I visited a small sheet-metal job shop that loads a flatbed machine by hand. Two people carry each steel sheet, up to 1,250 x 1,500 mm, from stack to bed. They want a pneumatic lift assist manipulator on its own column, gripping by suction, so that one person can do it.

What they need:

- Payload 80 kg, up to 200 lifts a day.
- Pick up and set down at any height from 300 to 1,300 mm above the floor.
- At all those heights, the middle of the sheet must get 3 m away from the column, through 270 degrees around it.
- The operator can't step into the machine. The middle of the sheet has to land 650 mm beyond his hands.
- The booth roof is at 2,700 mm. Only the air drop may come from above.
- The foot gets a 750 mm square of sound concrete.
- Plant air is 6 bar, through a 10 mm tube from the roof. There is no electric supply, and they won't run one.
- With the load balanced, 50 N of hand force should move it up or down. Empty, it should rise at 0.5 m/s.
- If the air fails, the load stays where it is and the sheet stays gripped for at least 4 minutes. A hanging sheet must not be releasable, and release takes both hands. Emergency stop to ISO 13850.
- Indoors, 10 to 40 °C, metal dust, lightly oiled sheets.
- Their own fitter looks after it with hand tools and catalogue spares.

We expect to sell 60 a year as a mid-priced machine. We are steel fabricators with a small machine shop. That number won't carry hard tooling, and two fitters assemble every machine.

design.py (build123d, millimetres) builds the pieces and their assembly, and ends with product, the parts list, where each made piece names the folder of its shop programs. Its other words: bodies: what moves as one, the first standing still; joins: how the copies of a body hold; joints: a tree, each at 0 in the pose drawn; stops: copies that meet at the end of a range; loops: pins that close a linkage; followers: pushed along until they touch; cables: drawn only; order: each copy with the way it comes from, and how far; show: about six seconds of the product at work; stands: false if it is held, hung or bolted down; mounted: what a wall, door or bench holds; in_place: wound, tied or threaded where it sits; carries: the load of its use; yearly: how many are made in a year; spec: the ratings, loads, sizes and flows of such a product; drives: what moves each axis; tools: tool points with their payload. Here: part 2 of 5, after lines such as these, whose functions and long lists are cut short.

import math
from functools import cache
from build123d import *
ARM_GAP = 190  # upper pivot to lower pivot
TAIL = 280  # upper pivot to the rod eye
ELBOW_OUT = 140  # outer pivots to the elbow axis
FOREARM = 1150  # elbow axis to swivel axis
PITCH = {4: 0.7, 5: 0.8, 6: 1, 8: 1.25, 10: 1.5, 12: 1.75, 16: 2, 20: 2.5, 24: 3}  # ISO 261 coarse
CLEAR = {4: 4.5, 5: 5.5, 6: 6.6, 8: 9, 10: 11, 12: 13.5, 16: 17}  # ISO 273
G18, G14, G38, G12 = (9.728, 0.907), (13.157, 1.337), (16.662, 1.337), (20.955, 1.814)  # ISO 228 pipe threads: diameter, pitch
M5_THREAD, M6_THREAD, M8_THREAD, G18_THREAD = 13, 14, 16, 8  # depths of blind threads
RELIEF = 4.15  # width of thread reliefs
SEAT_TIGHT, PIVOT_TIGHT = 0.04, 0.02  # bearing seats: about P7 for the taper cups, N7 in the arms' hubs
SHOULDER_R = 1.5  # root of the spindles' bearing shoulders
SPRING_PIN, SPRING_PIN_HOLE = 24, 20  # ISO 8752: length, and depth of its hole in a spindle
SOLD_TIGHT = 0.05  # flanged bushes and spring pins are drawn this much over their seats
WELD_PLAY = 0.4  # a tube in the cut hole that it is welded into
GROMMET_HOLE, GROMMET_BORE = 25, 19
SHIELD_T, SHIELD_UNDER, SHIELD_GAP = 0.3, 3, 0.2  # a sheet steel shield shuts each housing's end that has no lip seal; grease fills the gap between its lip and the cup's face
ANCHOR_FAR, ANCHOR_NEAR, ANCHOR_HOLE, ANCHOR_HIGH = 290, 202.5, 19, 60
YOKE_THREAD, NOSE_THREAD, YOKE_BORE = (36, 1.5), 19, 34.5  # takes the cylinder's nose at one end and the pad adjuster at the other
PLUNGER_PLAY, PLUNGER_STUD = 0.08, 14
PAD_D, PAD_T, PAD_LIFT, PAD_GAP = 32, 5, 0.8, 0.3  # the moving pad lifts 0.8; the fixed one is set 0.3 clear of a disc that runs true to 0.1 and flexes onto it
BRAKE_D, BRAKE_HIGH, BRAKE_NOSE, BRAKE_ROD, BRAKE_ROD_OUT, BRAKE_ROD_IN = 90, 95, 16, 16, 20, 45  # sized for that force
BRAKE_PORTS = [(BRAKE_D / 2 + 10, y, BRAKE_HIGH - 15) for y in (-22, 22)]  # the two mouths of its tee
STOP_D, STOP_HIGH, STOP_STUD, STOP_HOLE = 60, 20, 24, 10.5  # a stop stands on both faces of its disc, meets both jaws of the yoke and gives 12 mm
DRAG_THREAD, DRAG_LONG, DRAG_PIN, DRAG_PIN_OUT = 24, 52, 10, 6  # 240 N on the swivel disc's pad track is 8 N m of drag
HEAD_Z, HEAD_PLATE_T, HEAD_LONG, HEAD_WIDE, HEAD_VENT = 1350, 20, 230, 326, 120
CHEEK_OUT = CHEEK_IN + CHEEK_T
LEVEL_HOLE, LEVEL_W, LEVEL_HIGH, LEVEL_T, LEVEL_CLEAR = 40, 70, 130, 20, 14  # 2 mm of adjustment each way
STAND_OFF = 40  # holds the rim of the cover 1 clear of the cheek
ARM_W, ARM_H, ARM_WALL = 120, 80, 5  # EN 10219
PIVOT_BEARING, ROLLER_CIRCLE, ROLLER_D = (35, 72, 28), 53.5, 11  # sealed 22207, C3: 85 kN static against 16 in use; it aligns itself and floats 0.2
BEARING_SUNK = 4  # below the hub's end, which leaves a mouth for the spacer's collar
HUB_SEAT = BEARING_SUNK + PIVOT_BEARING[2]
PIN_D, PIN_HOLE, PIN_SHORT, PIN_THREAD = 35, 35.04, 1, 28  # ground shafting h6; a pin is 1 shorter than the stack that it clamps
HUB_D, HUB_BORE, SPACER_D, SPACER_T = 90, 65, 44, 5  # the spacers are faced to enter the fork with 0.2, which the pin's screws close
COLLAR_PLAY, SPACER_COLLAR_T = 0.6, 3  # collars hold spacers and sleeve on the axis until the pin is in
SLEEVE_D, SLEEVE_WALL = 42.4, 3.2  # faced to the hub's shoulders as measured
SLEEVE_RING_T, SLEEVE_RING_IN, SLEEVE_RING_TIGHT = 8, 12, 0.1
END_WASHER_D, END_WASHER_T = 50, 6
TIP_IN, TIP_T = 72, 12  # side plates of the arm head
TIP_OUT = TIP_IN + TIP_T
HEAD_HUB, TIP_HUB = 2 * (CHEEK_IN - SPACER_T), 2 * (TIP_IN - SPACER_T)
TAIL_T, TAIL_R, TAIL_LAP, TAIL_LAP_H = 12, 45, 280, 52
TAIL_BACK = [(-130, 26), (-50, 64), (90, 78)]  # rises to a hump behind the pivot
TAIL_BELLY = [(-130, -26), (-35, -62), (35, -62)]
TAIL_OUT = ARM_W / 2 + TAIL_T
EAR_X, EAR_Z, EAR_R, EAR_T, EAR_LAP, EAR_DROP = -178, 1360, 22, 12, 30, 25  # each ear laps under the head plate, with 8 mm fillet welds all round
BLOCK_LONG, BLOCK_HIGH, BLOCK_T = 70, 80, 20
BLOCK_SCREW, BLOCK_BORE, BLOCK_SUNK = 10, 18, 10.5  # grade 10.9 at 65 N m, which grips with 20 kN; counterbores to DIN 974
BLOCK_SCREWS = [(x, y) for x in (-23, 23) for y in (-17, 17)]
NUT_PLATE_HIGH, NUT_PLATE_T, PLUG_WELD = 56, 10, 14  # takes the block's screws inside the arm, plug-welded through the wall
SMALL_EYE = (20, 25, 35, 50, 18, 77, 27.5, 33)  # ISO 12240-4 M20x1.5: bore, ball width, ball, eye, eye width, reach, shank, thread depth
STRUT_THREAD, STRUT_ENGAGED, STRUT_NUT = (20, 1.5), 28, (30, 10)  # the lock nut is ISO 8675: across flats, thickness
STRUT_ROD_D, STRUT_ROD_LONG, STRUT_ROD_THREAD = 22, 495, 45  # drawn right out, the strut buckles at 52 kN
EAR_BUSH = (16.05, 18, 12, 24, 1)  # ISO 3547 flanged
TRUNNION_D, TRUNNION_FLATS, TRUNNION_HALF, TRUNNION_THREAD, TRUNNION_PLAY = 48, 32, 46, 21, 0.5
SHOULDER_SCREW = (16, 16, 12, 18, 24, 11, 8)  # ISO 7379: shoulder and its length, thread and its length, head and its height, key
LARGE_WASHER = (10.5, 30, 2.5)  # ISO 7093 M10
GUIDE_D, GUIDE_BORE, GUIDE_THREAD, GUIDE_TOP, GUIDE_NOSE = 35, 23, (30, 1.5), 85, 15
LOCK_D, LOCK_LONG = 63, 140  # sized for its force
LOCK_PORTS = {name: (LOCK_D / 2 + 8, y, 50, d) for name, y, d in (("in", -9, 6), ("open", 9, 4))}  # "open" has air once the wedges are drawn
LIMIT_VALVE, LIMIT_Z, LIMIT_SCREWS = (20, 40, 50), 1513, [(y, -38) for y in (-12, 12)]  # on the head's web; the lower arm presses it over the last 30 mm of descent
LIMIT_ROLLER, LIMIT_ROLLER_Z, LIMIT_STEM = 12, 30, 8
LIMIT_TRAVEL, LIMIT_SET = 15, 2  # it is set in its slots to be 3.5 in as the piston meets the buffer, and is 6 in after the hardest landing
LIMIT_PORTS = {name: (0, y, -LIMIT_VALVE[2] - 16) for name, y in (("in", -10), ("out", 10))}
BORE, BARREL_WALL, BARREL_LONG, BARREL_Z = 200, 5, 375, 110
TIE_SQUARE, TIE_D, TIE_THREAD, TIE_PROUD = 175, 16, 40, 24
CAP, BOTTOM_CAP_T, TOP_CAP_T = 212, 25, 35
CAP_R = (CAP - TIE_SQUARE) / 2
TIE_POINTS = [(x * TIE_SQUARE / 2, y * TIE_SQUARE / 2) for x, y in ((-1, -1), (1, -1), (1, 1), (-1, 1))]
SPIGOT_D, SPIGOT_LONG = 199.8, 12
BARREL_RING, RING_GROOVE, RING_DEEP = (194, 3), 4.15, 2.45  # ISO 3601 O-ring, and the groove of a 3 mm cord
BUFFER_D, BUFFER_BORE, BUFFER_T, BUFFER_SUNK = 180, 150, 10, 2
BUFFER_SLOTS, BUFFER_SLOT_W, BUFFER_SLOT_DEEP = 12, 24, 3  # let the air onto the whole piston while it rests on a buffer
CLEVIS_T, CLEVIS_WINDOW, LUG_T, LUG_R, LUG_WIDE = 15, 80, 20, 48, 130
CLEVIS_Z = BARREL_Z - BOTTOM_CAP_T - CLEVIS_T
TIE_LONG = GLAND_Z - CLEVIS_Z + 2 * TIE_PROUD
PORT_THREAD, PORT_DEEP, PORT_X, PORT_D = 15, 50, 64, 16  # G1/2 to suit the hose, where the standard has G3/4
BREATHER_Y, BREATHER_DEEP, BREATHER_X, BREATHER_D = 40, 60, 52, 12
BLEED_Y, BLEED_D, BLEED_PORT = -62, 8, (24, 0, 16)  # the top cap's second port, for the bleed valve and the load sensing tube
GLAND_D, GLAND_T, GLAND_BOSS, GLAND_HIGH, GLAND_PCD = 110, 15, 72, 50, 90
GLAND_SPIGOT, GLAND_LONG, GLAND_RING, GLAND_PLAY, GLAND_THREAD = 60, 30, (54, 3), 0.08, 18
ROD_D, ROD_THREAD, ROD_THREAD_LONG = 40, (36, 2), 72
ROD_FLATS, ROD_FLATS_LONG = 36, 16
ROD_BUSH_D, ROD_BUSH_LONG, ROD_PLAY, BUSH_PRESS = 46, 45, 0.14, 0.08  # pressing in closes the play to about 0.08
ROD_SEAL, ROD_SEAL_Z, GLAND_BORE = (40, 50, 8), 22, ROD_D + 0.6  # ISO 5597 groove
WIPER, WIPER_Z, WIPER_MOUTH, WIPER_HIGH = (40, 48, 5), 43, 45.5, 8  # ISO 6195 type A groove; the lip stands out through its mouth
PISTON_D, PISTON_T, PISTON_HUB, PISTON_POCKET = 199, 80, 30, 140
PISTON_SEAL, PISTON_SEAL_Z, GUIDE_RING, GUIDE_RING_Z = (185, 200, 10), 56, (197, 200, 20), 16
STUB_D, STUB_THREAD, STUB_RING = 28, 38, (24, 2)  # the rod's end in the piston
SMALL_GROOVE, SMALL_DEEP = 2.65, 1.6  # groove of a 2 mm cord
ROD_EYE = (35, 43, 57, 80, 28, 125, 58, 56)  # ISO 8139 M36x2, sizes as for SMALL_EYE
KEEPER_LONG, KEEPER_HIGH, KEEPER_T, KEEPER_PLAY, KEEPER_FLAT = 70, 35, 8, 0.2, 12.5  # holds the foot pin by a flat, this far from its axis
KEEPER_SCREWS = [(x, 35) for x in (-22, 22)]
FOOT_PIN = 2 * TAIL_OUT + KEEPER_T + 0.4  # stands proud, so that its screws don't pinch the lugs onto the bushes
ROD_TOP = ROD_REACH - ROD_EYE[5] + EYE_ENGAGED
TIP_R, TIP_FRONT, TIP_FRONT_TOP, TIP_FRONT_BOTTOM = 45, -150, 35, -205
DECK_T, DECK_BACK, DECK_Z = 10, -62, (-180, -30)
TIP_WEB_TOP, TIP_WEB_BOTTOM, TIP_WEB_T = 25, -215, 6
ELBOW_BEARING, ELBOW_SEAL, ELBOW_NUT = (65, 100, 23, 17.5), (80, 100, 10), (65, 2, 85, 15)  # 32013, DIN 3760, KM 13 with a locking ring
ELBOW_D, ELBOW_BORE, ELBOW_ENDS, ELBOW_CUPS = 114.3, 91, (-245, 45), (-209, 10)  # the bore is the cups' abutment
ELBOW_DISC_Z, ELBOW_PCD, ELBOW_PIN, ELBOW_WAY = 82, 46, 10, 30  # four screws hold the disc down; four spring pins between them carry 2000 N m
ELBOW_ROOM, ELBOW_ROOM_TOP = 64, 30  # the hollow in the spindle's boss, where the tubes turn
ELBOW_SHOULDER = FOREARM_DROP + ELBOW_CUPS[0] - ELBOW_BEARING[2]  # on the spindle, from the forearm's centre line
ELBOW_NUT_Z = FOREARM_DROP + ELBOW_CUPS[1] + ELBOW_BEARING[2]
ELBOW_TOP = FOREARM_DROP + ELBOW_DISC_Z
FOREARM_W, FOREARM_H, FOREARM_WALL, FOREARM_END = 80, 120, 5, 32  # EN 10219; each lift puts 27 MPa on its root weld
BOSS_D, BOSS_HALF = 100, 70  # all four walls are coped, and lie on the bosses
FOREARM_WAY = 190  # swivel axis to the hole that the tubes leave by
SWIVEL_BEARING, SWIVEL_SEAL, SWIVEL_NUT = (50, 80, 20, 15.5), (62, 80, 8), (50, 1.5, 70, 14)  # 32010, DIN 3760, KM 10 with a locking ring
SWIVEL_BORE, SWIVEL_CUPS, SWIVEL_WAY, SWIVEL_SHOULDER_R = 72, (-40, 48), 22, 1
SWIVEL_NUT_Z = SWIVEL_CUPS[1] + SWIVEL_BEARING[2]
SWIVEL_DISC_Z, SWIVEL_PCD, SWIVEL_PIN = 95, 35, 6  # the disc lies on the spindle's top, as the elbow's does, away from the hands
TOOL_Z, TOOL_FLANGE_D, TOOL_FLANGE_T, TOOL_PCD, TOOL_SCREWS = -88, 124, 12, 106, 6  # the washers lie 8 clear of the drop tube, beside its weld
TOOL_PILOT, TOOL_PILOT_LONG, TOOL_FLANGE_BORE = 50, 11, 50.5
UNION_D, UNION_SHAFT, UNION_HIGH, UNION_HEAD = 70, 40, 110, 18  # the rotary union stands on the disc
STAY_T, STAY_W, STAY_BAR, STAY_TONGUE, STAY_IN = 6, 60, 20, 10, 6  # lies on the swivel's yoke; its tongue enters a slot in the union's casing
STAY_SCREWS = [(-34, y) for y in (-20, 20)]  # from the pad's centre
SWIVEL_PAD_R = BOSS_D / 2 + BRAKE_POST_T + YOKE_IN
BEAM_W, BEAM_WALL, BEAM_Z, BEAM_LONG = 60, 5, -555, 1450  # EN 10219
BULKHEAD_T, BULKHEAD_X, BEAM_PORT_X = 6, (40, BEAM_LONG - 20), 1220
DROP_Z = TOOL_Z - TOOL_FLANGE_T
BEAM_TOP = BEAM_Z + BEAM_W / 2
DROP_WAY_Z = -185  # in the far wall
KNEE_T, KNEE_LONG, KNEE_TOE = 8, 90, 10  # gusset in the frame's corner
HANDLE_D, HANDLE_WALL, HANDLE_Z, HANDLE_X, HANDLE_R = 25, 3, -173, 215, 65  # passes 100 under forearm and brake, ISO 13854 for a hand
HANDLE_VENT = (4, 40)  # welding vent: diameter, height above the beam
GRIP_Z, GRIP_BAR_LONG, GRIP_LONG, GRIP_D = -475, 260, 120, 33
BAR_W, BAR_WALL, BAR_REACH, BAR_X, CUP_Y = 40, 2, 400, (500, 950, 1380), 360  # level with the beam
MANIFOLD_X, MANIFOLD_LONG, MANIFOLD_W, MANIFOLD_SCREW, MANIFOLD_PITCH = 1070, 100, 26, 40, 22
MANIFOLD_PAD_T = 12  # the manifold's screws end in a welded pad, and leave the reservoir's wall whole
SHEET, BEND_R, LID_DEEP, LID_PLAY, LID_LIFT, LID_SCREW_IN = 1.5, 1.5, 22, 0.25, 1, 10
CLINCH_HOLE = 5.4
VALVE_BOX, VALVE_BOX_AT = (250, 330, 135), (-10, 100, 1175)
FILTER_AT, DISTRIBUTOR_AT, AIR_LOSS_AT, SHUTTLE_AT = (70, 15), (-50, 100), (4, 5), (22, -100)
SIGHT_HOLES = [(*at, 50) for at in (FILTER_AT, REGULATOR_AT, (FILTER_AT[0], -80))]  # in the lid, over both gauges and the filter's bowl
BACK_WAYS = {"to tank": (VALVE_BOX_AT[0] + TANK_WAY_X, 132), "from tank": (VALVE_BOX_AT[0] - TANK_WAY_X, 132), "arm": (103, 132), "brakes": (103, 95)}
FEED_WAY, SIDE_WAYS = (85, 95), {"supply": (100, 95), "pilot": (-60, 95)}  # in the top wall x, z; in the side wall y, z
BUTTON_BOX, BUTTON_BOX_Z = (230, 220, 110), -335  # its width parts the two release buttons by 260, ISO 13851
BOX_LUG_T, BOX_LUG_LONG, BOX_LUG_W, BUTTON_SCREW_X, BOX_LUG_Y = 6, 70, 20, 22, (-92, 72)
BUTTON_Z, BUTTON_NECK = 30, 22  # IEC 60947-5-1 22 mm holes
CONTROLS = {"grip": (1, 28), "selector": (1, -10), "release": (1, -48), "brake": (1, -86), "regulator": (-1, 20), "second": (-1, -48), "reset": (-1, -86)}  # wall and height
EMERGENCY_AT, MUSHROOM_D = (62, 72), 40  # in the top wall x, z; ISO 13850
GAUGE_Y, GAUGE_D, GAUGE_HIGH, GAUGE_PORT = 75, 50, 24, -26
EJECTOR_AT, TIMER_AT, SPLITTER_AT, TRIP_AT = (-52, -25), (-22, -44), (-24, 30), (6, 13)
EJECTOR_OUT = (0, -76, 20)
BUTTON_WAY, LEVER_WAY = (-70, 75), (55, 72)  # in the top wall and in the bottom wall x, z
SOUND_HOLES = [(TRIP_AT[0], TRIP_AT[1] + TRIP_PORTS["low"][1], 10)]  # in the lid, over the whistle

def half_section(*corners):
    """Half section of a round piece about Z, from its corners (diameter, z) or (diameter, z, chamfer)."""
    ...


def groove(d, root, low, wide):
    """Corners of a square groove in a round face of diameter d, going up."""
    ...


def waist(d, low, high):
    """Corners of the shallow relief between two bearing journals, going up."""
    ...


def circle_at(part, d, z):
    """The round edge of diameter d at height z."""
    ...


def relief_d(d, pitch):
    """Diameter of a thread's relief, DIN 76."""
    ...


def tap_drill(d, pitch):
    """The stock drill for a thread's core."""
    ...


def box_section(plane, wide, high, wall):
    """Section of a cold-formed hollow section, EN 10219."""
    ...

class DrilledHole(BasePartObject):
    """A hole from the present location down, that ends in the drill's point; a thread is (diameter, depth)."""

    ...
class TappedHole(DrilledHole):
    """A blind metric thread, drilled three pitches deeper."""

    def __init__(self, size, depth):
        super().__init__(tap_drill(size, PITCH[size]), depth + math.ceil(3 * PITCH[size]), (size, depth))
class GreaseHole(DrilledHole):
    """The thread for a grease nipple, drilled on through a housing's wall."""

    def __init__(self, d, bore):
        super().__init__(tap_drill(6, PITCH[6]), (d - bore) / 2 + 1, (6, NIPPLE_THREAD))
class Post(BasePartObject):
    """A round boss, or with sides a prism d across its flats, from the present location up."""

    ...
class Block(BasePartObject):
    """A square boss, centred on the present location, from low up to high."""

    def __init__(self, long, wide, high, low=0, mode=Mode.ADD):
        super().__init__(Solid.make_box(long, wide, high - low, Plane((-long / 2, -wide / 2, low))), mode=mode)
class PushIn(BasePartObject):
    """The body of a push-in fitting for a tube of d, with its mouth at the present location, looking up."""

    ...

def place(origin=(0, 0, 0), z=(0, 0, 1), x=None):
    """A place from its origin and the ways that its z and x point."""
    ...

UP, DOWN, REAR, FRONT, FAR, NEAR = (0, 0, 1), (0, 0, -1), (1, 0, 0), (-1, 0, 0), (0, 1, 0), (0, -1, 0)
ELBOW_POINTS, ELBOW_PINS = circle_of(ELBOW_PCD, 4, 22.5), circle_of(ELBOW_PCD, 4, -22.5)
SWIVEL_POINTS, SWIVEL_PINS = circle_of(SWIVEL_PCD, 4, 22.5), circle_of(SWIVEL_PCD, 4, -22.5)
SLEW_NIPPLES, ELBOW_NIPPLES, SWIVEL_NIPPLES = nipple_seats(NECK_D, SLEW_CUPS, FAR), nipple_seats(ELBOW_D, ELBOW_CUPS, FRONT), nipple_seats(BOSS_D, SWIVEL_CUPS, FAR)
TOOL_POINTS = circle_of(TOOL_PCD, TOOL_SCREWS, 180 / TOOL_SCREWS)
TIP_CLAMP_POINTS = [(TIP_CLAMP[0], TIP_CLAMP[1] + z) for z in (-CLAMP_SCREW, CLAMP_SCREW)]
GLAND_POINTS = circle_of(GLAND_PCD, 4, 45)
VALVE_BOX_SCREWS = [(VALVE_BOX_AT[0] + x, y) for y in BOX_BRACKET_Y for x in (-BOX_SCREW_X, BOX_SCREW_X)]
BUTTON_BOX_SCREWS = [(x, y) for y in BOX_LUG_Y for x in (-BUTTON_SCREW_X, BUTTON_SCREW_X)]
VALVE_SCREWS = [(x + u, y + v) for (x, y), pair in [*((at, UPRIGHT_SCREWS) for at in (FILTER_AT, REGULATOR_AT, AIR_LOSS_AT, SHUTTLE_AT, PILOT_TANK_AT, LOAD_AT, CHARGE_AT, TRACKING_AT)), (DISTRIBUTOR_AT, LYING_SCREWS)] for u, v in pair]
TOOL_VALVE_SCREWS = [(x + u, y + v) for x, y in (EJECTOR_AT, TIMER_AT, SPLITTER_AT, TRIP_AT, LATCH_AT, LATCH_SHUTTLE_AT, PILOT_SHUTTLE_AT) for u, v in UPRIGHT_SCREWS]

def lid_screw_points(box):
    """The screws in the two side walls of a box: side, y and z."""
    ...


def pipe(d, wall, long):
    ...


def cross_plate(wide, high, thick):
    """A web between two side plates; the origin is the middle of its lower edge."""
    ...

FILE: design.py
def hub(long):
    seat, half = PIVOT_BEARING[1] - PIVOT_TIGHT, long / 2
    shoulder = half - HUB_SEAT
    with BuildPart() as boss:
        revolve(half_section((seat, -half, 1), (HUB_D, -half, 1), (HUB_D, half, 1), (seat, half, 1), (seat, shoulder), (HUB_BORE, shoulder), (HUB_BORE, -shoulder), (seat, -shoulder)))
    return boss.part


def make_inner_hub():
    return hub(HEAD_HUB)


def make_outer_hub():
    return hub(TIP_HUB)


def make_tail_plate():
    """The origin is the upper pivot."""
    with BuildPart() as plate:
        with BuildSketch():
            with BuildLine():
                eye = CenterArc((TAIL, 0), TAIL_R, -86, 162)
                hump = ThreePointArc(*TAIL_BACK[1:], eye @ 1)
                nose = CenterArc((-TAIL_LAP, 0), TAIL_LAP_H / 2, 90, 180)
                Polyline(hump @ 0, TAIL_BACK[0], nose @ 0)
                Polyline(nose @ 1, *TAIL_BELLY, eye @ 0)
            make_face()
            Circle((HUB_D + WELD_PLAY) / 2, mode=Mode.SUBTRACT)
        extrude(amount=TAIL_T)
        with Locations((TAIL, 0)):
            Hole(PIN_HOLE / 2)
    return plate.part


def pin(long):
    half = long / 2
    with BuildPart() as shaft:
        revolve(half_section((0, -half), (PIN_D, -half, 1.5), (PIN_D, half, 1.5), (0, half)))
        with Locations(place((0, 0, half)), place((0, 0, -half), DOWN)):
            TappedHole(12, PIN_THREAD)
    return shaft.part


def make_upper_pin():
    return pin(2 * CHEEK_OUT - PIN_SHORT)


def make_lower_pin():
    return pin(2 * (CHEEK_OUT + LEVEL_T) - PIN_SHORT)


def make_outer_pin():
    return pin(2 * TIP_OUT - PIN_SHORT)


def make_cylinder_pin():
    """Its screws clamp the rod eye's ball between the spacers and the tail plates."""
    return pin(2 * TAIL_OUT - PIN_SHORT)


def make_foot_pin():
    blank = pin(FOOT_PIN)
    with BuildPart() as shaft:
        add(blank)
        with Locations((0, KEEPER_FLAT + PIN_D / 2, FOOT_PIN / 2)):
            Block(PIN_D, PIN_D, 0, -KEEPER_T - 1, mode=Mode.SUBTRACT)
    return shaft.part


def make_pin_keeper():
    """The origin is the foot pin's axis."""
    with BuildPart() as keeper:
        with BuildSketch():
            with Locations((0, KEEPER_FLAT + KEEPER_PLAY + KEEPER_HIGH / 2)):
                RectangleRounded(KEEPER_LONG, KEEPER_HIGH, 4)
        extrude(amount=KEEPER_T)
        with Locations(*KEEPER_SCREWS):
            Hole(CLEAR[8] / 2)
    return keeper.part


def ring(d, bore, long, edge=0.5):
    with BuildPart() as bush:
        revolve(half_section((bore, 0, edge), (d, 0, edge), (d, long, edge), (bore, long, edge)))
    return bush.part


def make_pivot_spacer():
    """z = 0 is the hub's end; the collar lies in the hub's mouth, and shields the bearing."""
    bore, collar = PIN_D + 0.2, PIVOT_BEARING[1] - COLLAR_PLAY
    with BuildPart() as spacer:
        revolve(half_section((bore, -BEARING_SUNK, 0.5), (SPACER_D, -BEARING_SUNK), (SPACER_D, -SPACER_COLLAR_T), (collar, -SPACER_COLLAR_T), (collar, 0, 0.5),
                             (END_WASHER_D, 0), (END_WASHER_D, SPACER_T, 1.5), (bore, SPACER_T, 1)))
    return spacer.part


def make_eye_spacer():
    return ring(SPACER_D, PIN_D + 0.2, (ARM_W - ROD_EYE[1]) / 2)


def make_inner_sleeve():
    return ring(SLEEVE_D, SLEEVE_D - 2 * SLEEVE_WALL, HEAD_HUB - 2 * HUB_SEAT)


def make_outer_sleeve():
    return ring(SLEEVE_D, SLEEVE_D - 2 * SLEEVE_WALL, TIP_HUB - 2 * HUB_SEAT)


def make_sleeve_ring():
    return ring(HUB_BORE - COLLAR_PLAY, SLEEVE_D - SLEEVE_RING_TIGHT, SLEEVE_RING_T)


def make_end_washer():
    with BuildPart() as washer:
        revolve(half_section((CLEAR[12], 0), (END_WASHER_D, 0), (END_WASHER_D, END_WASHER_T, 1.5), (CLEAR[12], END_WASHER_T)))
    return washer.part


# ================================================================ lift brake
def make_strut_ear():
    """The origin is the trunnion's axis; the notch takes the head plate's front edge."""
    edge, under = -HEAD_LONG / 2 - EAR_X, HEAD_Z - EAR_Z
    with BuildPart() as ear:
        with BuildSketch():
            with BuildLine():
                eye = CenterArc((0, 0), EAR_R, 80, 178)
                Polyline(eye @ 1, (edge, under - EAR_DROP), (edge + EAR_LAP, under - EAR_DROP / 2), (edge + EAR_LAP, under), (edge, under), (edge, under + HEAD_PLATE_T), eye @ 0)
            make_face()
        extrude(amount=EAR_T)
        Hole(EAR_BUSH[1] / 2)
    return ear.part


def make_strut_block():
    with BuildPart() as block:
        with BuildSketch():
            RectangleRounded(BLOCK_LONG, BLOCK_HIGH, 6)
        extrude(amount=BLOCK_T)
        Hole(SMALL_EYE[0] / 2)
        with Locations((0, 0, BLOCK_T)), Locations(*BLOCK_SCREWS):
            CounterBoreHole(CLEAR[BLOCK_SCREW] / 2, BLOCK_BORE / 2, BLOCK_SUNK)
    return block.part


def make_nut_plate():
    with BuildPart() as plate:
        with BuildSketch():
            RectangleRounded(BLOCK_LONG, NUT_PLATE_HIGH, 6)
        extrude(amount=NUT_PLATE_T)
        with Locations(*BLOCK_SCREWS):
            Hole(BLOCK_SCREW / 2)
    return plate.part


def make_brake_rod():
    """z = 0 is the shoulder under the thread."""
    size, root = STRUT_THREAD[0], relief_d(*STRUT_THREAD)
    with BuildPart() as rod:
        revolve(half_section((0, -STRUT_ROD_LONG), (STRUT_ROD_D, -STRUT_ROD_LONG, 1.5), (STRUT_ROD_D, 0, 0.5), (root, 0), (root, RELIEF), (size, RELIEF), (size, STRUT_ROD_THREAD, 1.5), (0, STRUT_ROD_THREAD)))
    return rod.part


def make_rod_guide():
    """z = 0 is the trunnion's axis."""
    thread, root, seat = GUIDE_THREAD[0], relief_d(*GUIDE_THREAD), TRUNNION_FLATS / 2
    with BuildPart() as guide:
        revolve(half_section(
            (GUIDE_BORE, -seat, 0.5), (thread, -seat, 1.2), (thread, seat - RELIEF), (root, seat - RELIEF), (root, seat), (GUIDE_D, seat, 0.5), (GUIDE_D, GUIDE_TOP, 0.5),
            (root, GUIDE_TOP), (root, GUIDE_TOP + RELIEF), (thread, GUIDE_TOP + RELIEF), (thread, GUIDE_TOP + GUIDE_NOSE, 1.2), (GUIDE_BORE, GUIDE_TOP + GUIDE_NOSE, 0.5)))
    return guide.part


def make_trunnion():
    """Rocks about z on a shoulder screw in each end; the rod guide screws in along y."""
    with BuildPart() as trunnion:
        revolve(half_section((0, -TRUNNION_HALF), (TRUNNION_D, -TRUNNION_HALF, 1), (TRUNNION_D, TRUNNION_HALF, 1), (0, TRUNNION_HALF)))
        Block(TRUNNION_D, TRUNNION_FLATS, TRUNNION_HALF, -TRUNNION_HALF, mode=Mode.INTERSECT)
        with Locations(place((0, 0, TRUNNION_HALF)), place((0, 0, -TRUNNION_HALF), DOWN)):
            TappedHole(SHOULDER_SCREW[2], TRUNNION_THREAD)
        with Locations(place(z=FAR)):
            Hole(GUIDE_THREAD[0] / 2)
    return trunnion.part


# ================================================================ cylinder
def make_clevis_plate():
    with BuildPart() as plate:
        with BuildSketch():
            RectangleRounded(CAP, CAP, CAP_R)
            Circle(CLEVIS_WINDOW / 2, mode=Mode.SUBTRACT)
        extrude(amount=CLEVIS_T)
        with Locations(*TIE_POINTS):
            Hole(CLEAR[TIE_D] / 2)
    return plate.part


def make_clevis_lug():
    with BuildPart() as lug:
        with BuildSketch():
            with BuildLine():
                eye = CenterArc((0, 0), LUG_R, 193, 154)
                Polyline(eye @ 1, (LUG_WIDE / 2, CLEVIS_Z), (-LUG_WIDE / 2, CLEVIS_Z), eye @ 0)
            make_face()
        extrude(amount=LUG_T)
        Hole(PIN_HOLE / 2)
        with Locations(*KEEPER_SCREWS):
            Hole(8 / 2)
    return lug.part


def cap_spigot():
    """Half section of the spigot that centres the barrel, with its O-ring groove and the buffer's seat; the barrel ends at z = 0."""
    seat, floor = BUFFER_D + 0.5, SPIGOT_LONG - BUFFER_SUNK
    return half_section((0, 0), (SPIGOT_D, 0), *groove(SPIGOT_D, BORE - 2 * RING_DEEP, (SPIGOT_LONG - RING_GROOVE) / 2, RING_GROOVE),
                        (SPIGOT_D, SPIGOT_LONG, 1), (seat, SPIGOT_LONG), (seat, floor), (0, floor))


def make_bottom_cap():
    with BuildPart() as cap:
        with BuildSketch():
            RectangleRounded(CAP, CAP, CAP_R)
        extrude(amount=-BOTTOM_CAP_T)
        revolve(cap_spigot())
        with Locations(*TIE_POINTS):
            Hole(CLEAR[TIE_D] / 2)
        with Locations(place((CAP / 2, BREATHER_Y, -BOTTOM_CAP_T / 2), REAR)):
            DrilledHole(tap_drill(*G38), BREATHER_DEEP, (G38[0], PORT_THREAD))
        with Locations((BREATHER_X, BREATHER_Y, SPIGOT_LONG - BUFFER_SUNK)):
            DrilledHole(BREATHER_D, SPIGOT_LONG - BUFFER_SUNK + BOTTOM_CAP_T / 2 - 2)
    return cap.part


def make_top_cap():
    """Drawn with its spigot up."""
    with BuildPart() as cap:
        with BuildSketch():
            RectangleRounded(CAP, CAP, CAP_R)
        extrude(amount=-TOP_CAP_T)
        revolve(cap_spigot())
        revolve(half_section((0, -TOP_CAP_T), (GLAND_SPIGOT + 3, -TOP_CAP_T), (GLAND_SPIGOT, 1.5 - TOP_CAP_T), (GLAND_SPIGOT, SPIGOT_LONG), (0, SPIGOT_LONG)), mode=Mode.SUBTRACT)
        with Locations(*TIE_POINTS):
            Hole(CLEAR[TIE_D] / 2)
        with Locations(place((0, 0, -TOP_CAP_T), DOWN)), Locations(*GLAND_POINTS):
            TappedHole(8, GLAND_THREAD)
        with Locations(place((CAP / 2, 0, -TOP_CAP_T / 2), REAR)):
            DrilledHole(tap_drill(*G12), PORT_DEEP, (G12[0], PORT_THREAD))
        with Locations((PORT_X, 0, SPIGOT_LONG - BUFFER_SUNK)):
            DrilledHole(PORT_D, SPIGOT_LONG - BUFFER_SUNK + TOP_CAP_T / 2 - 2)
        with Locations(place((0, -CAP / 2, -TOP_CAP_T / 2), NEAR)):
            DrilledHole(tap_drill(*G18), PORT_DEEP, (G18[0], G18_THREAD))
        with Locations((0, BLEED_Y, SPIGOT_LONG - BUFFER_SUNK)):
            DrilledHole(BLEED_D, SPIGOT_LONG - BUFFER_SUNK + TOP_CAP_T / 2)
    return cap.part


def make_barrel():
    d = BORE + 2 * BARREL_WALL
    with BuildPart() as barrel:
        revolve(half_section((BORE, 0, 1.5), (d, 0, 0.5), (d, BARREL_LONG, 0.5), (BORE, BARREL_LONG, 1.5)))
    return barrel.part


def make_tie_rod():
    root = relief_d(TIE_D, PITCH[TIE_D])
    with BuildPart() as rod:
        revolve(half_section((0, 0), (TIE_D, 0, 1.5), *groove(TIE_D, root, TIE_THREAD, RELIEF), *groove(TIE_D, root, TIE_LONG - TIE_THREAD - RELIEF, RELIEF), (TIE_D, TIE_LONG, 1.5), (0, TIE_LONG)))
    return rod.part


def make_gland():
    """z = 0 lies on the top cap."""
    spigot, bush_top, wiper_top = GLAND_SPIGOT - GLAND_PLAY, ROD_BUSH_LONG - GLAND_LONG, WIPER_Z + WIPER[2]
    inside = [(ROD_BUSH_D, -GLAND_LONG, 0.5), (ROD_BUSH_D, bush_top), (GLAND_BORE, bush_top), *groove(GLAND_BORE, ROD_SEAL[1], ROD_SEAL_Z, ROD_SEAL[2]),
              (GLAND_BORE, WIPER_Z), (WIPER[1], WIPER_Z), (WIPER[1], wiper_top), (WIPER_MOUTH, wiper_top), (WIPER_MOUTH, GLAND_HIGH)]
    with BuildPart() as gland:
        revolve(half_section((spigot, -GLAND_LONG, 1), *groove(spigot, GLAND_SPIGOT - 2 * RING_DEEP, -(GLAND_LONG + RING_GROOVE) / 2, RING_GROOVE), (spigot, 0),
                             (GLAND_D, 0, 0.5), (GLAND_D, GLAND_T, 1.5), (GLAND_BOSS, GLAND_T), (GLAND_BOSS, GLAND_HIGH, 3), *inside[::-1]))
        with Locations(*GLAND_POINTS):
            Hole(CLEAR[8] / 2)
    return gland.part


def make_rod_bush():
    return ring(ROD_BUSH_D + BUSH_PRESS, ROD_D + ROD_PLAY, ROD_BUSH_LONG)


def make_piston():
    bore, floor = STUB_D + 0.05, PISTON_T - PISTON_HUB
    with BuildPart() as piston:
        revolve(half_section((PISTON_POCKET, 0, 1), (PISTON_D, 0, 1), *groove(PISTON_D, GUIDE_RING[0], GUIDE_RING_Z, GUIDE_RING[2] + 0.2), *groove(PISTON_D, PISTON_SEAL[0], PISTON_SEAL_Z, PISTON_SEAL[2] + 0.2),
                             (PISTON_D, PISTON_T, 1), (bore, PISTON_T, 1), (bore, floor), (PISTON_POCKET, floor)))
    return piston.part


def make_piston_rod():
    """z = 0 is the shoulder on the piston."""
    stub, shoulder = PISTON_HUB - 1, ROD_TOP - ROD_THREAD_LONG
    end, low_root, top_root = -stub - STUB_THREAD, relief_d(24, PITCH[24]), relief_d(*ROD_THREAD)
    with BuildPart() as rod:
        revolve(half_section(
            (0, end), (24, end, 2), (24, -stub - 5), (low_root, -stub - 5), (low_root, -stub), (STUB_D, -stub, 1),
            *groove(STUB_D, STUB_D - 2 * SMALL_DEEP, -(PISTON_HUB + SMALL_GROOVE) / 2, SMALL_GROOVE), (STUB_D, 0), (ROD_D, 0, 0.5), (ROD_D, shoulder, 1.5),
            (top_root, shoulder), (top_root, shoulder + RELIEF), (ROD_THREAD[0], shoulder + RELIEF), (ROD_THREAD[0], ROD_TOP, 1.5), (0, ROD_TOP)))
        with Locations(*[(0, side * (ROD_FLATS / 2 + 5), shoulder - 4) for side in (-1, 1)]):
            Block(ROD_D, 10, 0, -ROD_FLATS_LONG, mode=Mode.SUBTRACT)
    return rod.part


# ================================================================ arm head, forearm and swivel
def make_arm_head_plate():
    """The origin is the upper outer pivot."""
    with BuildPart() as plate:
        with BuildSketch():
            with BuildLine():
                upper = CenterArc((0, 0), TIP_R, 0, 94)
                lower = CenterArc((0, -ARM_GAP), TIP_R, -101, 101)
                Line(lower @ 1, upper @ 0)
                Polyline(upper @ 1, (TIP_FRONT, TIP_FRONT_TOP), (TIP_FRONT, TIP_FRONT_BOTTOM), lower @ 0)
            make_face()
        extrude(amount=TIP_T)
        with Locations((0, 0), (0, -ARM_GAP)):
            Hole(PIN_HOLE / 2)
        with Locations(*TIP_CLAMP_POINTS):
            Hole(5 / 2)
    return plate.part


def make_arm_head_deck():
    """The origin is the elbow axis."""
    with BuildPart() as deck:
        with BuildSketch():
            Circle(TIP_IN)
            Rectangle(ELBOW_OUT + DECK_BACK, 2 * TIP_IN, align=(Align.MIN, Align.CENTER))
            Circle((ELBOW_D + WELD_PLAY) / 2, mode=Mode.SUBTRACT)
        extrude(amount=DECK_T)
    return deck.part


def make_arm_head_web():
    return cross_plate(2 * TIP_IN, TIP_WEB_TOP - TIP_WEB_BOTTOM, TIP_WEB_T)


def housing_section(d, bore, seat, ends, cups):
    """Half section of a housing for two taper bearings, back to back."""
    return half_section((seat, ends[0], 1), (d, ends[0], 1), (d, ends[1], 1), (seat, ends[1], 1), (seat, cups[1]), (bore, cups[1]), (bore, cups[0]), (seat, cups[0]))


def make_elbow_housing():
    with BuildPart() as housing:
        revolve(housing_section(ELBOW_D, ELBOW_BORE, ELBOW_BEARING[1] - SEAT_TIGHT, ELBOW_ENDS, ELBOW_CUPS))
        with Locations(*ELBOW_NIPPLES):
            GreaseHole(ELBOW_D, ELBOW_BORE)
    return housing.part


def make_elbow_spindle():
    """z = 0 is the forearm's centre line; the tubes come down the bore and leave toward -x."""
    journal, wide, land = ELBOW_BEARING[0], ELBOW_BEARING[2], ELBOW_SEAL[0]
    with BuildPart() as spindle:
        revolve(half_section(
            (ELBOW_ROOM, -BOSS_HALF, 1), (BOSS_D, -BOSS_HALF, 2), (BOSS_D, BOSS_HALF, 1), (land, BOSS_HALF), (land, ELBOW_SHOULDER, 1.5), (journal, ELBOW_SHOULDER),
            *waist(journal, ELBOW_SHOULDER + wide + 2, ELBOW_NUT_Z - wide - 2), *groove(journal, relief_d(*ELBOW_NUT[:2]), ELBOW_NUT_Z - RELIEF, RELIEF),
            (journal, ELBOW_TOP, 1.5), (ELBOW_WAY, ELBOW_TOP, 1), (ELBOW_WAY, ELBOW_ROOM_TOP), (ELBOW_ROOM, ELBOW_ROOM_TOP)))
        fillet(circle_at(spindle, journal, ELBOW_SHOULDER) + circle_at(spindle, land, BOSS_HALF), SHOULDER_R)
        with Locations(place((-BOSS_D / 2, 0, 0), FRONT)):
            DrilledHole(GROMMET_HOLE, BOSS_D / 2, flat=True)
        with Locations((0, 0, ELBOW_TOP)):
            with Locations(*ELBOW_POINTS):
                TappedHole(8, M8_THREAD)
            with Locations(*ELBOW_PINS):
                DrilledHole(ELBOW_PIN, SPRING_PIN_HOLE)
    return spindle.part


def make_forearm():
    """The origin is the elbow axis."""
    with BuildPart() as tube:
        extrude(box_section(Plane.YZ.offset(FOREARM_END - FOREARM), FOREARM_W, FOREARM_H, FOREARM_WALL), amount=FOREARM - 2 * FOREARM_END)
        with Locations((0, 0), (-FOREARM, 0)):
            Hole(BOSS_D / 2)
        with Locations((FOREARM_WAY - FOREARM, 0, FOREARM_H / 2)):
            DrilledHole(GROMMET_HOLE, FOREARM_WALL + 2, flat=True)
    return tube.part


def make_swivel_housing():
    with BuildPart() as housing:
        revolve(housing_section(BOSS_D, SWIVEL_BORE, SWIVEL_BEARING[1] - SEAT_TIGHT, (-BOSS_HALF, BOSS_HALF), SWIVEL_CUPS))
        with Locations(*SWIVEL_NIPPLES):
            GreaseHole(BOSS_D, SWIVEL_BORE)
    return housing.part


def make_swivel_spindle():
    journal, wide, land = SWIVEL_BEARING[0], SWIVEL_BEARING[2], SWIVEL_SEAL[0]
    shoulder, nut, foot, flange = SWIVEL_CUPS[0] - wide, SWIVEL_NUT_Z, TOOL_Z - TOOL_PILOT_LONG, TOOL_Z + TOOL_FLANGE_T
    with BuildPart() as spindle:
        revolve(half_section(
            (SWIVEL_WAY, foot, 1), (TOOL_PILOT, foot, 1), (TOOL_PILOT, TOOL_Z), (TOOL_FLANGE_D, TOOL_Z, 0.5), (TOOL_FLANGE_D, flange, 1), (land, flange),
            (land, shoulder, 1.5), (journal, shoulder), *waist(journal, shoulder + wide + 2, nut - wide - 2), *groove(journal, relief_d(*SWIVEL_NUT[:2]), nut - RELIEF, RELIEF),
            (journal, SWIVEL_DISC_Z, 1.2), (SWIVEL_WAY, SWIVEL_DISC_Z, 1)))
        fillet(circle_at(spindle, journal, shoulder) + circle_at(spindle, land, flange), SWIVEL_SHOULDER_R)
        with Locations(*TOOL_POINTS):
            Hole(8 / 2)
        with Locations((0, 0, SWIVEL_DISC_Z)):
            with Locations(*SWIVEL_POINTS):
                TappedHole(6, M6_THREAD)
            with Locations(*SWIVEL_PINS):
                DrilledHole(SWIVEL_PIN, SPRING_PIN_HOLE)
    return spindle.part

def make_union_stay():
    """The origin is the centre of the swivel brake's pads."""
    bar_x, tip = STAY_SCREWS[0][0], UNION_D / 2 - STAY_IN - SWIVEL_PAD_R
    with BuildPart() as stay:
        with BuildSketch():
            with Locations((bar_x, 0)):
                RectangleRounded(STAY_BAR, STAY_W, 4)
                Rectangle(bar_x - tip, STAY_TONGUE, align=(Align.MAX, Align.CENTER))
        extrude(amount=STAY_T)
        with Locations(*STAY_SCREWS):
            Hole(CLEAR[5] / 2)
    return stay.part


# ================================================================ suction frame
def make_tool_flange():
    with BuildPart() as flange:
        with BuildSketch():
            Circle(TOOL_FLANGE_D / 2)
            Circle(TOOL_FLANGE_BORE / 2, mode=Mode.SUBTRACT)
        extrude(amount=TOOL_FLANGE_T)
        with Locations(*TOOL_POINTS):
            Hole(CLEAR[8] / 2)
    return flange.part


def make_drop_tube():
    """The origin is where its centre line meets the beam's."""
    with BuildPart() as tube:
        extrude(box_section(Plane.XY.offset(-BEAM_W), BEAM_W, BEAM_W, BEAM_WALL), amount=DROP_Z - BEAM_Z + BEAM_W)
        split(bisect_by=Plane((0, 0, 0), z_dir=(-1, 0, 1)))
        with Locations(place((0, BEAM_W / 2, DROP_WAY_Z - BEAM_Z), FAR)):
            DrilledHole(GROMMET_HOLE, BEAM_WALL + 2, flat=True)
    return tube.part


def make_beam():
    with BuildPart() as tube:
        extrude(box_section(Plane.YZ.offset(-BEAM_W), BEAM_W, BEAM_W, BEAM_WALL), amount=BEAM_LONG + BEAM_W)
        split(bisect_by=Plane((0, 0, 0), z_dir=(1, 0, -1)))
        with Locations((BEAM_PORT_X, 0, BEAM_W / 2)):
            DrilledHole(G14[0], BEAM_WALL + 2, flat=True)
    return tube.part


def make_beam_bulkhead():
    side = BEAM_W - 2 * BEAM_WALL - WELD_PLAY
    with BuildPart() as plate:
        with BuildSketch():
            RectangleRounded(side, side, BEAM_WALL)
        extrude(amount=BULKHEAD_T)
    return plate.part


def make_manifold_pad():
    with BuildPart() as pad:
        with BuildSketch():
            RectangleRounded(MANIFOLD_LONG, MANIFOLD_W, 3)
        extrude(amount=MANIFOLD_PAD_T)
        with Locations((-MANIFOLD_SCREW, 0), (MANIFOLD_SCREW, 0)):
            Hole(5 / 2)
    return pad.part


def make_knee_gusset():
    with BuildPart() as gusset:
        with BuildSketch():
            Polygon((KNEE_TOE, 0), (KNEE_LONG, 0), (KNEE_LONG, KNEE_TOE), (KNEE_TOE, KNEE_LONG), (0, KNEE_LONG), (0, KNEE_TOE), align=None)
        extrude(amount=KNEE_T)
    return gusset.part


def make_handle():
    """From the drop tube out and down to the beam; drawn where it stands on the frame."""
    with BuildPart() as handle:
        with BuildLine(Plane.XZ) as path:
            FilletPolyline((BEAM_W / 2, HANDLE_Z), (HANDLE_X, HANDLE_Z), (HANDLE_X, BEAM_TOP), radius=HANDLE_R)
        with BuildSketch(Plane((BEAM_W / 2, 0, HANDLE_Z), z_dir=REAR)):
            Circle(HANDLE_D / 2)
            Circle(HANDLE_D / 2 - HANDLE_WALL, mode=Mode.SUBTRACT)
        sweep(path=path.line)
        with Locations(place((HANDLE_X + HANDLE_D / 2, 0, BEAM_TOP + HANDLE_VENT[1]), REAR)):
            DrilledHole(HANDLE_VENT[0], HANDLE_WALL + 2, flat=True)
    return handle.part


def make_grip_bar():
    """Coped to the handle, whose axis is the y axis."""
    with BuildPart() as bar:
        with BuildSketch(Plane.XY.offset(HANDLE_D / 4)):
            Circle(HANDLE_D / 2)
            Circle(HANDLE_D / 2 - HANDLE_WALL, mode=Mode.SUBTRACT)
        extrude(amount=GRIP_BAR_LONG - HANDLE_D / 4)
        with Locations(place(z=FAR)):
            Hole(HANDLE_D / 2)
    return bar.part


def make_box_lug():
    with BuildPart() as lug:
        with BuildSketch():
            SlotOverall(BOX_LUG_LONG, BOX_LUG_W)
        extrude(amount=BOX_LUG_T)
        with Locations((-BUTTON_SCREW_X, 0), (BUTTON_SCREW_X, 0)):
            Hole(6 / 2)
    return lug.part


def make_cross_bar():
    """Stands out from the side of the beam, whose centre line is the y axis."""
    with BuildPart() as bar:
        extrude(box_section(Plane.YZ.offset(BEAM_W / 2), BAR_W, BAR_W, BAR_WALL), amount=BAR_REACH - BEAM_W / 2)
        with Locations((CUP_Y, 0)):
            Hole(CLEAR[16] / 2)
    return bar.part


# ================================================================ boxes
def tray(size, back_holes, wall_holes):
    """A folded tray, its back on z = 0. back_holes: (x, y, d); wall_holes: (way that the wall faces, place along it, z, d)."""
    wide, high, deep = size
    knuckle = BEND_R + SHEET
    with BuildPart() as box:
        for plane, across, along in ((Plane.XZ, wide, high), (Plane.YZ, high, wide)):
            with BuildSketch(plane):
                RectangleRounded(across, 4 * deep, knuckle, align=(Align.CENTER, Align.MIN))
                with Locations((0, SHEET)):
                    RectangleRounded(across - 2 * SHEET, 4 * deep, BEND_R, align=(Align.CENTER, Align.MIN), mode=Mode.SUBTRACT)
                Rectangle(across, 2 * deep, mode=Mode.INTERSECT)
            extrude(amount=along / 2 - knuckle, both=True)
        for x, y, d in back_holes:
            with Locations((x, y, SHEET)):
                DrilledHole(d, SHEET + 1, flat=True)
        for way, along, z, d in wall_holes:
            with Locations(place((way[0] * wide / 2, along, z) if way[0] else (along, way[1] * high / 2, z), way)):
                DrilledHole(d, SHEET + 1, flat=True)
    return box.part


def lid_size(box):
    return box[0] + 2 * (SHEET + LID_PLAY), box[1] + 2 * (SHEET + LID_PLAY), LID_DEEP


def lid_holes(box, openings):
    return [(x, -y, d) for x, y, d in openings], [((side, 0, 0), y, SHEET + LID_LIFT + LID_SCREW_IN, CLEAR[5]) for side, y, _ in lid_screw_points(box)]


def clinch_holes(box):
    return [((side, 0, 0), y, z, CLINCH_HOLE) for side, y, z in lid_screw_points(box)]


def valve_box_holes():
    back = [*((*at, CLEAR[6]) for at in VALVE_BOX_SCREWS), *((*at, CLEAR[5]) for at in VALVE_SCREWS), *((*at, GROMMET_HOLE) for at in BACK_WAYS.values())]
    walls = [(FAR, *FEED_WAY, BUTTON_NECK + 0.4), *((FRONT, *at, GROMMET_HOLE) for at in SIDE_WAYS.values()), (NEAR, FILTER_AT[0], 32, 12)]  # the last drains the filter
    return back, walls + clinch_holes(VALVE_BOX)


def make_valve_box():
    return tray(VALVE_BOX, *valve_box_holes())


def make_valve_box_lid():
    return tray(lid_size(VALVE_BOX), *lid_holes(VALVE_BOX, SIGHT_HOLES))


def button_box_holes():
    back = [*((*at, CLEAR[6]) for at in BUTTON_BOX_SCREWS), *((*at, CLEAR[5]) for at in TOOL_VALVE_SCREWS)]
    controls = [((side, 0, 0), y, BUTTON_Z, BUTTON_NECK + 0.4) for side, y in (*CONTROLS.values(), (1, GAUGE_Y), (-1, GAUGE_Y))] + [(FAR, *EMERGENCY_AT, BUTTON_NECK + 0.4)]
    walls = [(FAR, *BUTTON_WAY, GROMMET_HOLE), (NEAR, EJECTOR_AT[0], SHEET + EJECTOR_OUT[2] + 2, GROMMET_HOLE), (NEAR, *LEVER_WAY, GROMMET_HOLE), *controls]
    return back, walls + clinch_holes(BUTTON_BOX)


def make_button_box():
    return tray(BUTTON_BOX, *button_box_holes())


def make_button_box_lid():
    return tray(lid_size(BUTTON_BOX), *lid_holes(BUTTON_BOX, SOUND_HOLES))


# ================================================================ standard parts
CAP_HEAD = {5: (8.5, 4), 6: (10, 5), 8: (13, 6), 10: (16, 8), 12: (18, 10), 20: (30, 17)}  # ISO 4762: head, key
BUTTON_HEAD = {4: (7.6, 2.2, 2.5), 5: (9.5, 2.75, 3), 6: (10.5, 3.3, 4)}  # ISO 7380: head, height, key
HEXAGON = {12: (18, 7.5, 10.8), 16: (24, 10, 14.8), 24: (36, 15, 21.5)}  # ISO 4017 and 4032: flats, head, nut
THIN_NUT, LOCK_NUT = {12: 6, 16: 8, 24: 12}, {24: 28.7}  # ISO 4035, ISO 7040
WASHER = {8: (8.4, 16, 1.6), 12: (13, 24, 2.5), 16: (17, 30, 3), 20: (21, 37, 3), 24: (25, 44, 4)}  # ISO 7089


@cache
def cap_screw(size, long):
    head, key = CAP_HEAD[size]
    with BuildPart() as screw:
        revolve(half_section((0, -long), (size, -long, 0.6), (size, 0), (head, 0), (head, size, size / 10), (0, size)))
        Post(key, size, 0.45 * size, sides=6, mode=Mode.SUBTRACT)
    return screw.part


@cache
def button_screw(size, long):
    head, high, key = BUTTON_HEAD[size]
    with BuildPart() as screw:
        revolve(half_section((0, -long), (size, -long, 0.5), (size, 0), (head, 0), (head, 0.15 * high), (0.9 * head, 0.42 * high), (0.7 * head, 0.78 * high), (0.45 * head, high), (0, high)))
        Post(key, high, 0.35 * high, sides=6, mode=Mode.SUBTRACT)
    return screw.part


def hexagon(flats, high, bore=0):
    """A nut, or a bolt's head, with its corners turned off."""
    edge = 0.08 * flats * math.tan(math.radians(35))
    with BuildPart() as prism:
        Post(flats, high, sides=6)
        revolve(half_section((bore, 0), (flats - 0.1, 0), (1.16 * flats, edge), (1.16 * flats, high - edge), (flats - 0.1, high), (bore, high)), mode=Mode.INTERSECT)
    return prism.part


@cache
def hex_bolt(size, long):
    head = hexagon(*HEXAGON[size][:2])
    with BuildPart() as bolt:
        add(head)
        revolve(half_section((0, -long), (size, -long, 0.6), (size, 0), (0, 0)))
    return bolt.part


@cache
def nut(size, thin=False):
    return hexagon(HEXAGON[size][0], THIN_NUT[size] if thin else HEXAGON[size][2], size)


@cache
def lock_nut(size):
    flats, _, high = HEXAGON[size]
    body = nut(size)
    with BuildPart() as locking:
        add(body)
        revolve(half_section((size, high), (0.94 * flats, high), (0.8 * flats, LOCK_NUT[size]), (size, LOCK_NUT[size])))
    return locking.part


@cache
def washer(size):
    bore, d, thick = WASHER[size]
    return pipe(d, (d - bore) / 2, thick)


def make_clinch_nut():
    with BuildPart() as clinch:
        revolve(half_section((4, -0.9), (CLINCH_HOLE, -0.9), (CLINCH_HOLE, 0), (7.9, 0), (7.9, 2), (4, 2)))
    return clinch.part


def make_anchor():
    """A bonded anchor, 130 deep in the concrete; only what stands above the floor is drawn"""
    with BuildPart() as stud:
        revolve(half_section((0, 0), (16, 0), (16, ANCHOR_HIGH, 1), (0, ANCHOR_HIGH)))
    return stud.part


def make_stand_off():
    with BuildPart() as pillar:
        Post(10, STAND_OFF, sides=6)
        Post(6, 0, -10)
        Post(6, STAND_OFF, STAND_OFF - M6_THREAD, mode=Mode.SUBTRACT)
    return pillar.part


def make_shoulder_screw():
    """z = 0 is the end of its shoulder."""
    d, long, size, thread_long, head, high, key = SHOULDER_SCREW
    with BuildPart() as screw:
        revolve(half_section((0, -thread_long), (size, -thread_long, 1), (size, 0), (d, 0, 0.4), (d, long), (head, long), (head, long + high, 1), (0, long + high)))
        Post(key, long + high, long + high / 2, sides=6, mode=Mode.SUBTRACT)
    return screw.part


@cache
def spring_pin(d):
    """z = 0 is its top; it is drawn with its slot closed"""
    with BuildPart() as dowel:
        revolve(half_section((0.6 * d, -SPRING_PIN), (d + SOLD_TIGHT, -SPRING_PIN, 0.6), (d + SOLD_TIGHT, 0, 0.6), (0.6 * d, 0)))
    return dowel.part


@cache
def o_ring(bore, cord):
    with BuildPart() as seal:
        Torus((bore + cord) / 2, cord / 2)
    return seal.part


@cache
def pivot_bearing(inner):
    """A ring of the pivots' bearing; both rows of rollers and the seals are drawn with the outer one"""
    bore, d, wide = PIVOT_BEARING
    blank = ring(47, bore, wide, 1) if inner else ring(d, 47.6, wide, 1)
    with BuildPart() as race:
        add(blank)
        with Locations((0, 0, wide / 2 - 6), (0, 0, wide / 2 + 6)):
            Torus(ROLLER_CIRCLE / 2, ROLLER_D / 2 + 0.03 * inner, mode=Mode.SUBTRACT if inner else Mode.ADD)
    return race.part


@cache
def taper_bearing(size, cone):
    """Cone with rollers, or cup; z = 0 is the cup's back."""
    bore, d, wide, cup = size
    small, large, rib = (bore + share * (d - bore) for share in (0.58, 0.84, 0.42))
    with BuildPart() as race:
        if cone:
            revolve(half_section((bore, 0, 0.5), (rib - 6, 0), (rib - 6, 1), (small + (large - small) / cup - 0.1, 1), (large - 0.1, cup), (rib, cup + 2), (rib, wide), (bore, wide, 1.5)))
        else:
            revolve(half_section((small, 0), (d, 0, 1.5), (d, cup, 0.5), (large, cup)))
    return race.part


def bearing_shield(size):
    """z = 0 lies on the cone's back, where the ring nut clamps it."""
    bore, d, wide, cup = size
    hole, lip, edge = bore + 0.2, d - SHIELD_UNDER, cup + SHIELD_GAP - wide
    with BuildPart() as shield:
        revolve(half_section((hole, 0), (lip - 2 * SHIELD_T, 0, 1), (lip - 2 * SHIELD_T, edge), (lip, edge), (lip, SHIELD_T, 1.2), (hole, SHIELD_T)))
    return shield.part


def make_grease_nipple():
    with BuildPart() as nipple:
        Post(7, 3, sides=6)
        revolve(half_section((0, -5.5), (6, -5.5, 0.5), (6, 3), (4.5, 4), (4.5, 5.5), (6.5, 7), (6.5, 8), (4, 10), (0, 10)))
        Post(2.5, 8, -5.5, mode=Mode.SUBTRACT)
    return nipple.part


@cache
def lip_seal(size):
    """Its closed face is on top; the lip is drawn as it presses on the shaft."""
    shaft, d, wide = size
    with BuildPart() as seal:
        revolve(half_section((d - 4, 0), (d, 0, 0.8), (d, wide), (shaft + 2, wide), (shaft + 2, 4), (shaft - 0.6, 2.5), (shaft + 2, 1), (shaft + 6, 1), (shaft + 6, wide - 2), (d - 4, wide - 2)))
    return seal.part


@cache
def ring_nut(size):
    thread, _, d, wide = size
    with BuildPart() as slotted:
        revolve(half_section((thread, 0), (d - 8, 0), (d, 2), (d, wide - 4, 0.5), (d - 8, wide - 4), (d - 8, wide, 1), (thread, wide)))
        with PolarLocations(d / 2, 4):
            Block(6, 8, wide, mode=Mode.SUBTRACT)
    return slotted.part


@cache
def cup_seal(size, outside):
    """A U-cup whose lips look down, drawn as they press on groove and running face; outside: it runs on its outer lip."""
    bore, d, wide = size
    squeeze, middle = 0.12 * (d - bore), (bore + d) / 2
    heel = (bore - 1, d - 1) if outside else (bore + 0.6, d)  # a piston's seal is stretched on its groove
    with BuildPart() as seal:
        revolve(half_section((bore - squeeze, 1), (bore + 2, 0), (middle, wide / 2), (d - 2, 0), (d + squeeze, 1), (heel[1], wide / 2), (heel[1], wide), (heel[0], wide), (heel[0], wide / 2)))
    return seal.part


def make_wiper():
    """z = 0 is its heel; it is drawn as it presses on groove and rod."""
    rod, d, wide = WIPER
    with BuildPart() as wiper:
        revolve(half_section((rod + 1, 0), (d + 0.4, 0, 0.4), (d + 0.4, wide), (WIPER_MOUTH - 0.2, wide), (WIPER_MOUTH - 0.2, WIPER_HIGH - 1), (rod - 0.8, WIPER_HIGH), (rod + 1, wide)))
    return wiper.part


def make_guide_ring():
    return pipe(GUIDE_RING[1] - 0.1, (GUIDE_RING[1] - 0.1 - GUIDE_RING[0]) / 2, GUIDE_RING[2])


def make_buffer_ring():
    blank = pipe(BUFFER_D, (BUFFER_D - BUFFER_BORE) / 2, BUFFER_T)
    with BuildPart() as buffer:
        add(blank)
        with PolarLocations(BUFFER_BORE / 2, BUFFER_SLOTS):
            Block(2 * (BUFFER_D - BUFFER_BORE), BUFFER_SLOT_W, BUFFER_T, BUFFER_T - BUFFER_SLOT_DEEP, mode=Mode.SUBTRACT)
    return buffer.part


@cache
def flanged_bush(size):
    """z = 0 is the underside of its flange."""
    bore, d, long, flange, thick = size
    with BuildPart() as bush:
        revolve(half_section((bore, thick - long), (d + SOLD_TIGHT, thick - long, 0.5), (d + SOLD_TIGHT, 0), (flange, 0), (flange, thick), (bore, thick, 0.6)))
    return bush.part


def make_large_washer():
    bore, d, thick = LARGE_WASHER
    return pipe(d, (d - bore) / 2, thick)


@cache
def rod_end_ball(size):
    """Its bore lies along y."""
    bore, wide, ball = size[:3]
    with BuildPart() as inner:
        Sphere(ball / 2, rotation=(90, 0, 0))
        Box(ball, wide, ball, mode=Mode.INTERSECT)
        with Locations(place(z=FAR)):
            Hole(bore / 2)
    return inner.part


@cache
def rod_end(size, thread):
    """The origin is the ball's centre; the shank points down."""
    _, _, ball, eye, eye_wide, reach, shank, deep = size
    with BuildPart() as housing:
        revolve(half_section((0, -reach), (shank, -reach, 1), (shank, -0.42 * reach), (0.9 * eye_wide, -0.4 * eye), (0, -0.4 * eye)))
        with Locations(place(z=FAR)):
            Post(eye, eye_wide / 2, -eye_wide / 2)
        Sphere(ball / 2 + 0.04, rotation=(90, 0, 0), mode=Mode.SUBTRACT)
        Post(thread, deep - reach, -reach, mode=Mode.SUBTRACT)
    return housing.part


def make_brake_cylinder():
    """Body of a spring brake cylinder; z = 0 is the face from which its threaded nose stands out."""
    nose, (tee_x, _, tee_z) = YOKE_THREAD[0], BRAKE_PORTS[0]
    with BuildPart() as body:
        revolve(half_section((0, -BRAKE_NOSE), (nose, -BRAKE_NOSE, 1), (nose, 0), (BRAKE_D, 0, 2), *groove(BRAKE_D, BRAKE_D - 2, 12, 1), *groove(BRAKE_D, BRAKE_D - 2, 55, 1), (BRAKE_D, BRAKE_HIGH, 4), (0, BRAKE_HIGH)))
        Post(BRAKE_ROD + 0.1, BRAKE_ROD_IN, -BRAKE_NOSE, mode=Mode.SUBTRACT)
        with Locations(place((0, 0, tee_z), REAR)):
            Post(14, tee_x + 7)
        with Locations(*[place(at, (0, at[1], 0)) for at in BRAKE_PORTS]):
            PushIn(6, 20)
    return body.part


def make_brake_piston():
    with BuildPart() as rod:
        Post(BRAKE_ROD, BRAKE_ROD_IN, -BRAKE_ROD_OUT)
        Post(10, PLUNGER_STUD + 2 - BRAKE_ROD_OUT, -BRAKE_ROD_OUT, mode=Mode.SUBTRACT)
    return rod.part


def make_brake_pad():
    with BuildPart() as lining:
        revolve(half_section((0, 0), (PAD_D, 0, 0.5), (PAD_D, PAD_T, 0.5), (0, PAD_T)))
    return lining.part


@cache
def set_screw(size, long):
    """z = 0 is its flat point."""
    with BuildPart() as screw:
        revolve(half_section((0, 0), (size, 0, 1), (size, -long, 0.5), (0, -long)))
        Post(min(size / 2, 17), -0.6 * long, -long, sides=6, mode=Mode.SUBTRACT)
    return screw.part


def make_stop_buffer():
    with BuildPart() as stop:
        revolve(half_section((0, -STOP_STUD), (10, -STOP_STUD, 0.8), (10, 0), (STOP_D, 0), (STOP_D, STOP_HIGH, 2), (0, STOP_HIGH)))
        Post(8, STOP_HIGH, STOP_HIGH - 6, sides=6, mode=Mode.SUBTRACT)
    return stop.part


def make_stop_nut():
    with BuildPart() as stop:
        revolve(half_section((10, 0), (STOP_D, 0), (STOP_D, STOP_HIGH, 2), (10, STOP_HIGH)))
    return stop.part


def make_drag_plunger():
    """z = 0 is the tip of its sprung pin, which is drawn pushed in and as one with the body"""
    body = set_screw(DRAG_THREAD, DRAG_LONG)
    with BuildPart() as plunger:
        with Locations((0, 0, -DRAG_PIN_OUT)):
            add(body)
        Post(DRAG_PIN, 0, -DRAG_PIN_OUT)
    return plunger.part


def make_rod_lock():
    with BuildPart() as lock:
        revolve(half_section((GUIDE_THREAD[0], 0), (LOCK_D, 0, 2), (LOCK_D, LOCK_LONG, 4), (STRUT_ROD_D + 0.06, LOCK_LONG, 0.5), (STRUT_ROD_D + 0.06, GUIDE_NOSE + 2), (GUIDE_THREAD[0], GUIDE_NOSE + 2)))
        with Locations(place((LOCK_D / 2 - 6, 0, LOCK_PORTS["in"][2] + 24), REAR)):
            Block(32, 20, 23)  # quick-exhaust and signal valve
        for *at, size in LOCK_PORTS.values():
            with Locations(place(at, DOWN)):
                PushIn(size)
        with Locations(place((LOCK_D / 2 - 3, 0, LOCK_LONG - 25), REAR)):
            Post(13, 9, sides=6)  # release screw
    return lock.part


def make_limit_valve():
    """z = 0 is its top; its back looks along x."""
    long, wide, high = LIMIT_VALVE
    with BuildPart() as valve:
        Block(long, wide, 0, -high)
        Post(LIMIT_STEM + 0.1, 0, -10, mode=Mode.SUBTRACT)
        Post(LIMIT_STEM + 4.1, -10, -20 - LIMIT_TRAVEL, mode=Mode.SUBTRACT)
        with Locations(*[place(at, DOWN) for at in LIMIT_PORTS.values()]):
            PushIn(4)
        with BuildSketch(Plane.YZ), Locations(*LIMIT_SCREWS):
            SlotCenterToCenter(2 * LIMIT_SET, CLEAR[5], rotation=90)
        extrude(amount=long, both=True, mode=Mode.SUBTRACT)
    return valve.part


def make_limit_plunger():
    """Drawn as one with its roller"""
    with BuildPart() as plunger:
        Post(LIMIT_STEM + 4, -10, -20)
        Post(LIMIT_STEM, LIMIT_ROLLER_Z, -10)
        with Locations(place((0, 0, LIMIT_ROLLER_Z), FAR)):
            Post(LIMIT_ROLLER, 5, -5)
    return plunger.part


def make_breather():
    with BuildPart() as silencer:
        Post(19, 7, sides=6)
        revolve(half_section((0, -10), (G38[0], -10), (G38[0], 7), (13, 22), (0, 22)))
        Post(10, 18, -10, mode=Mode.SUBTRACT)
    return silencer.part
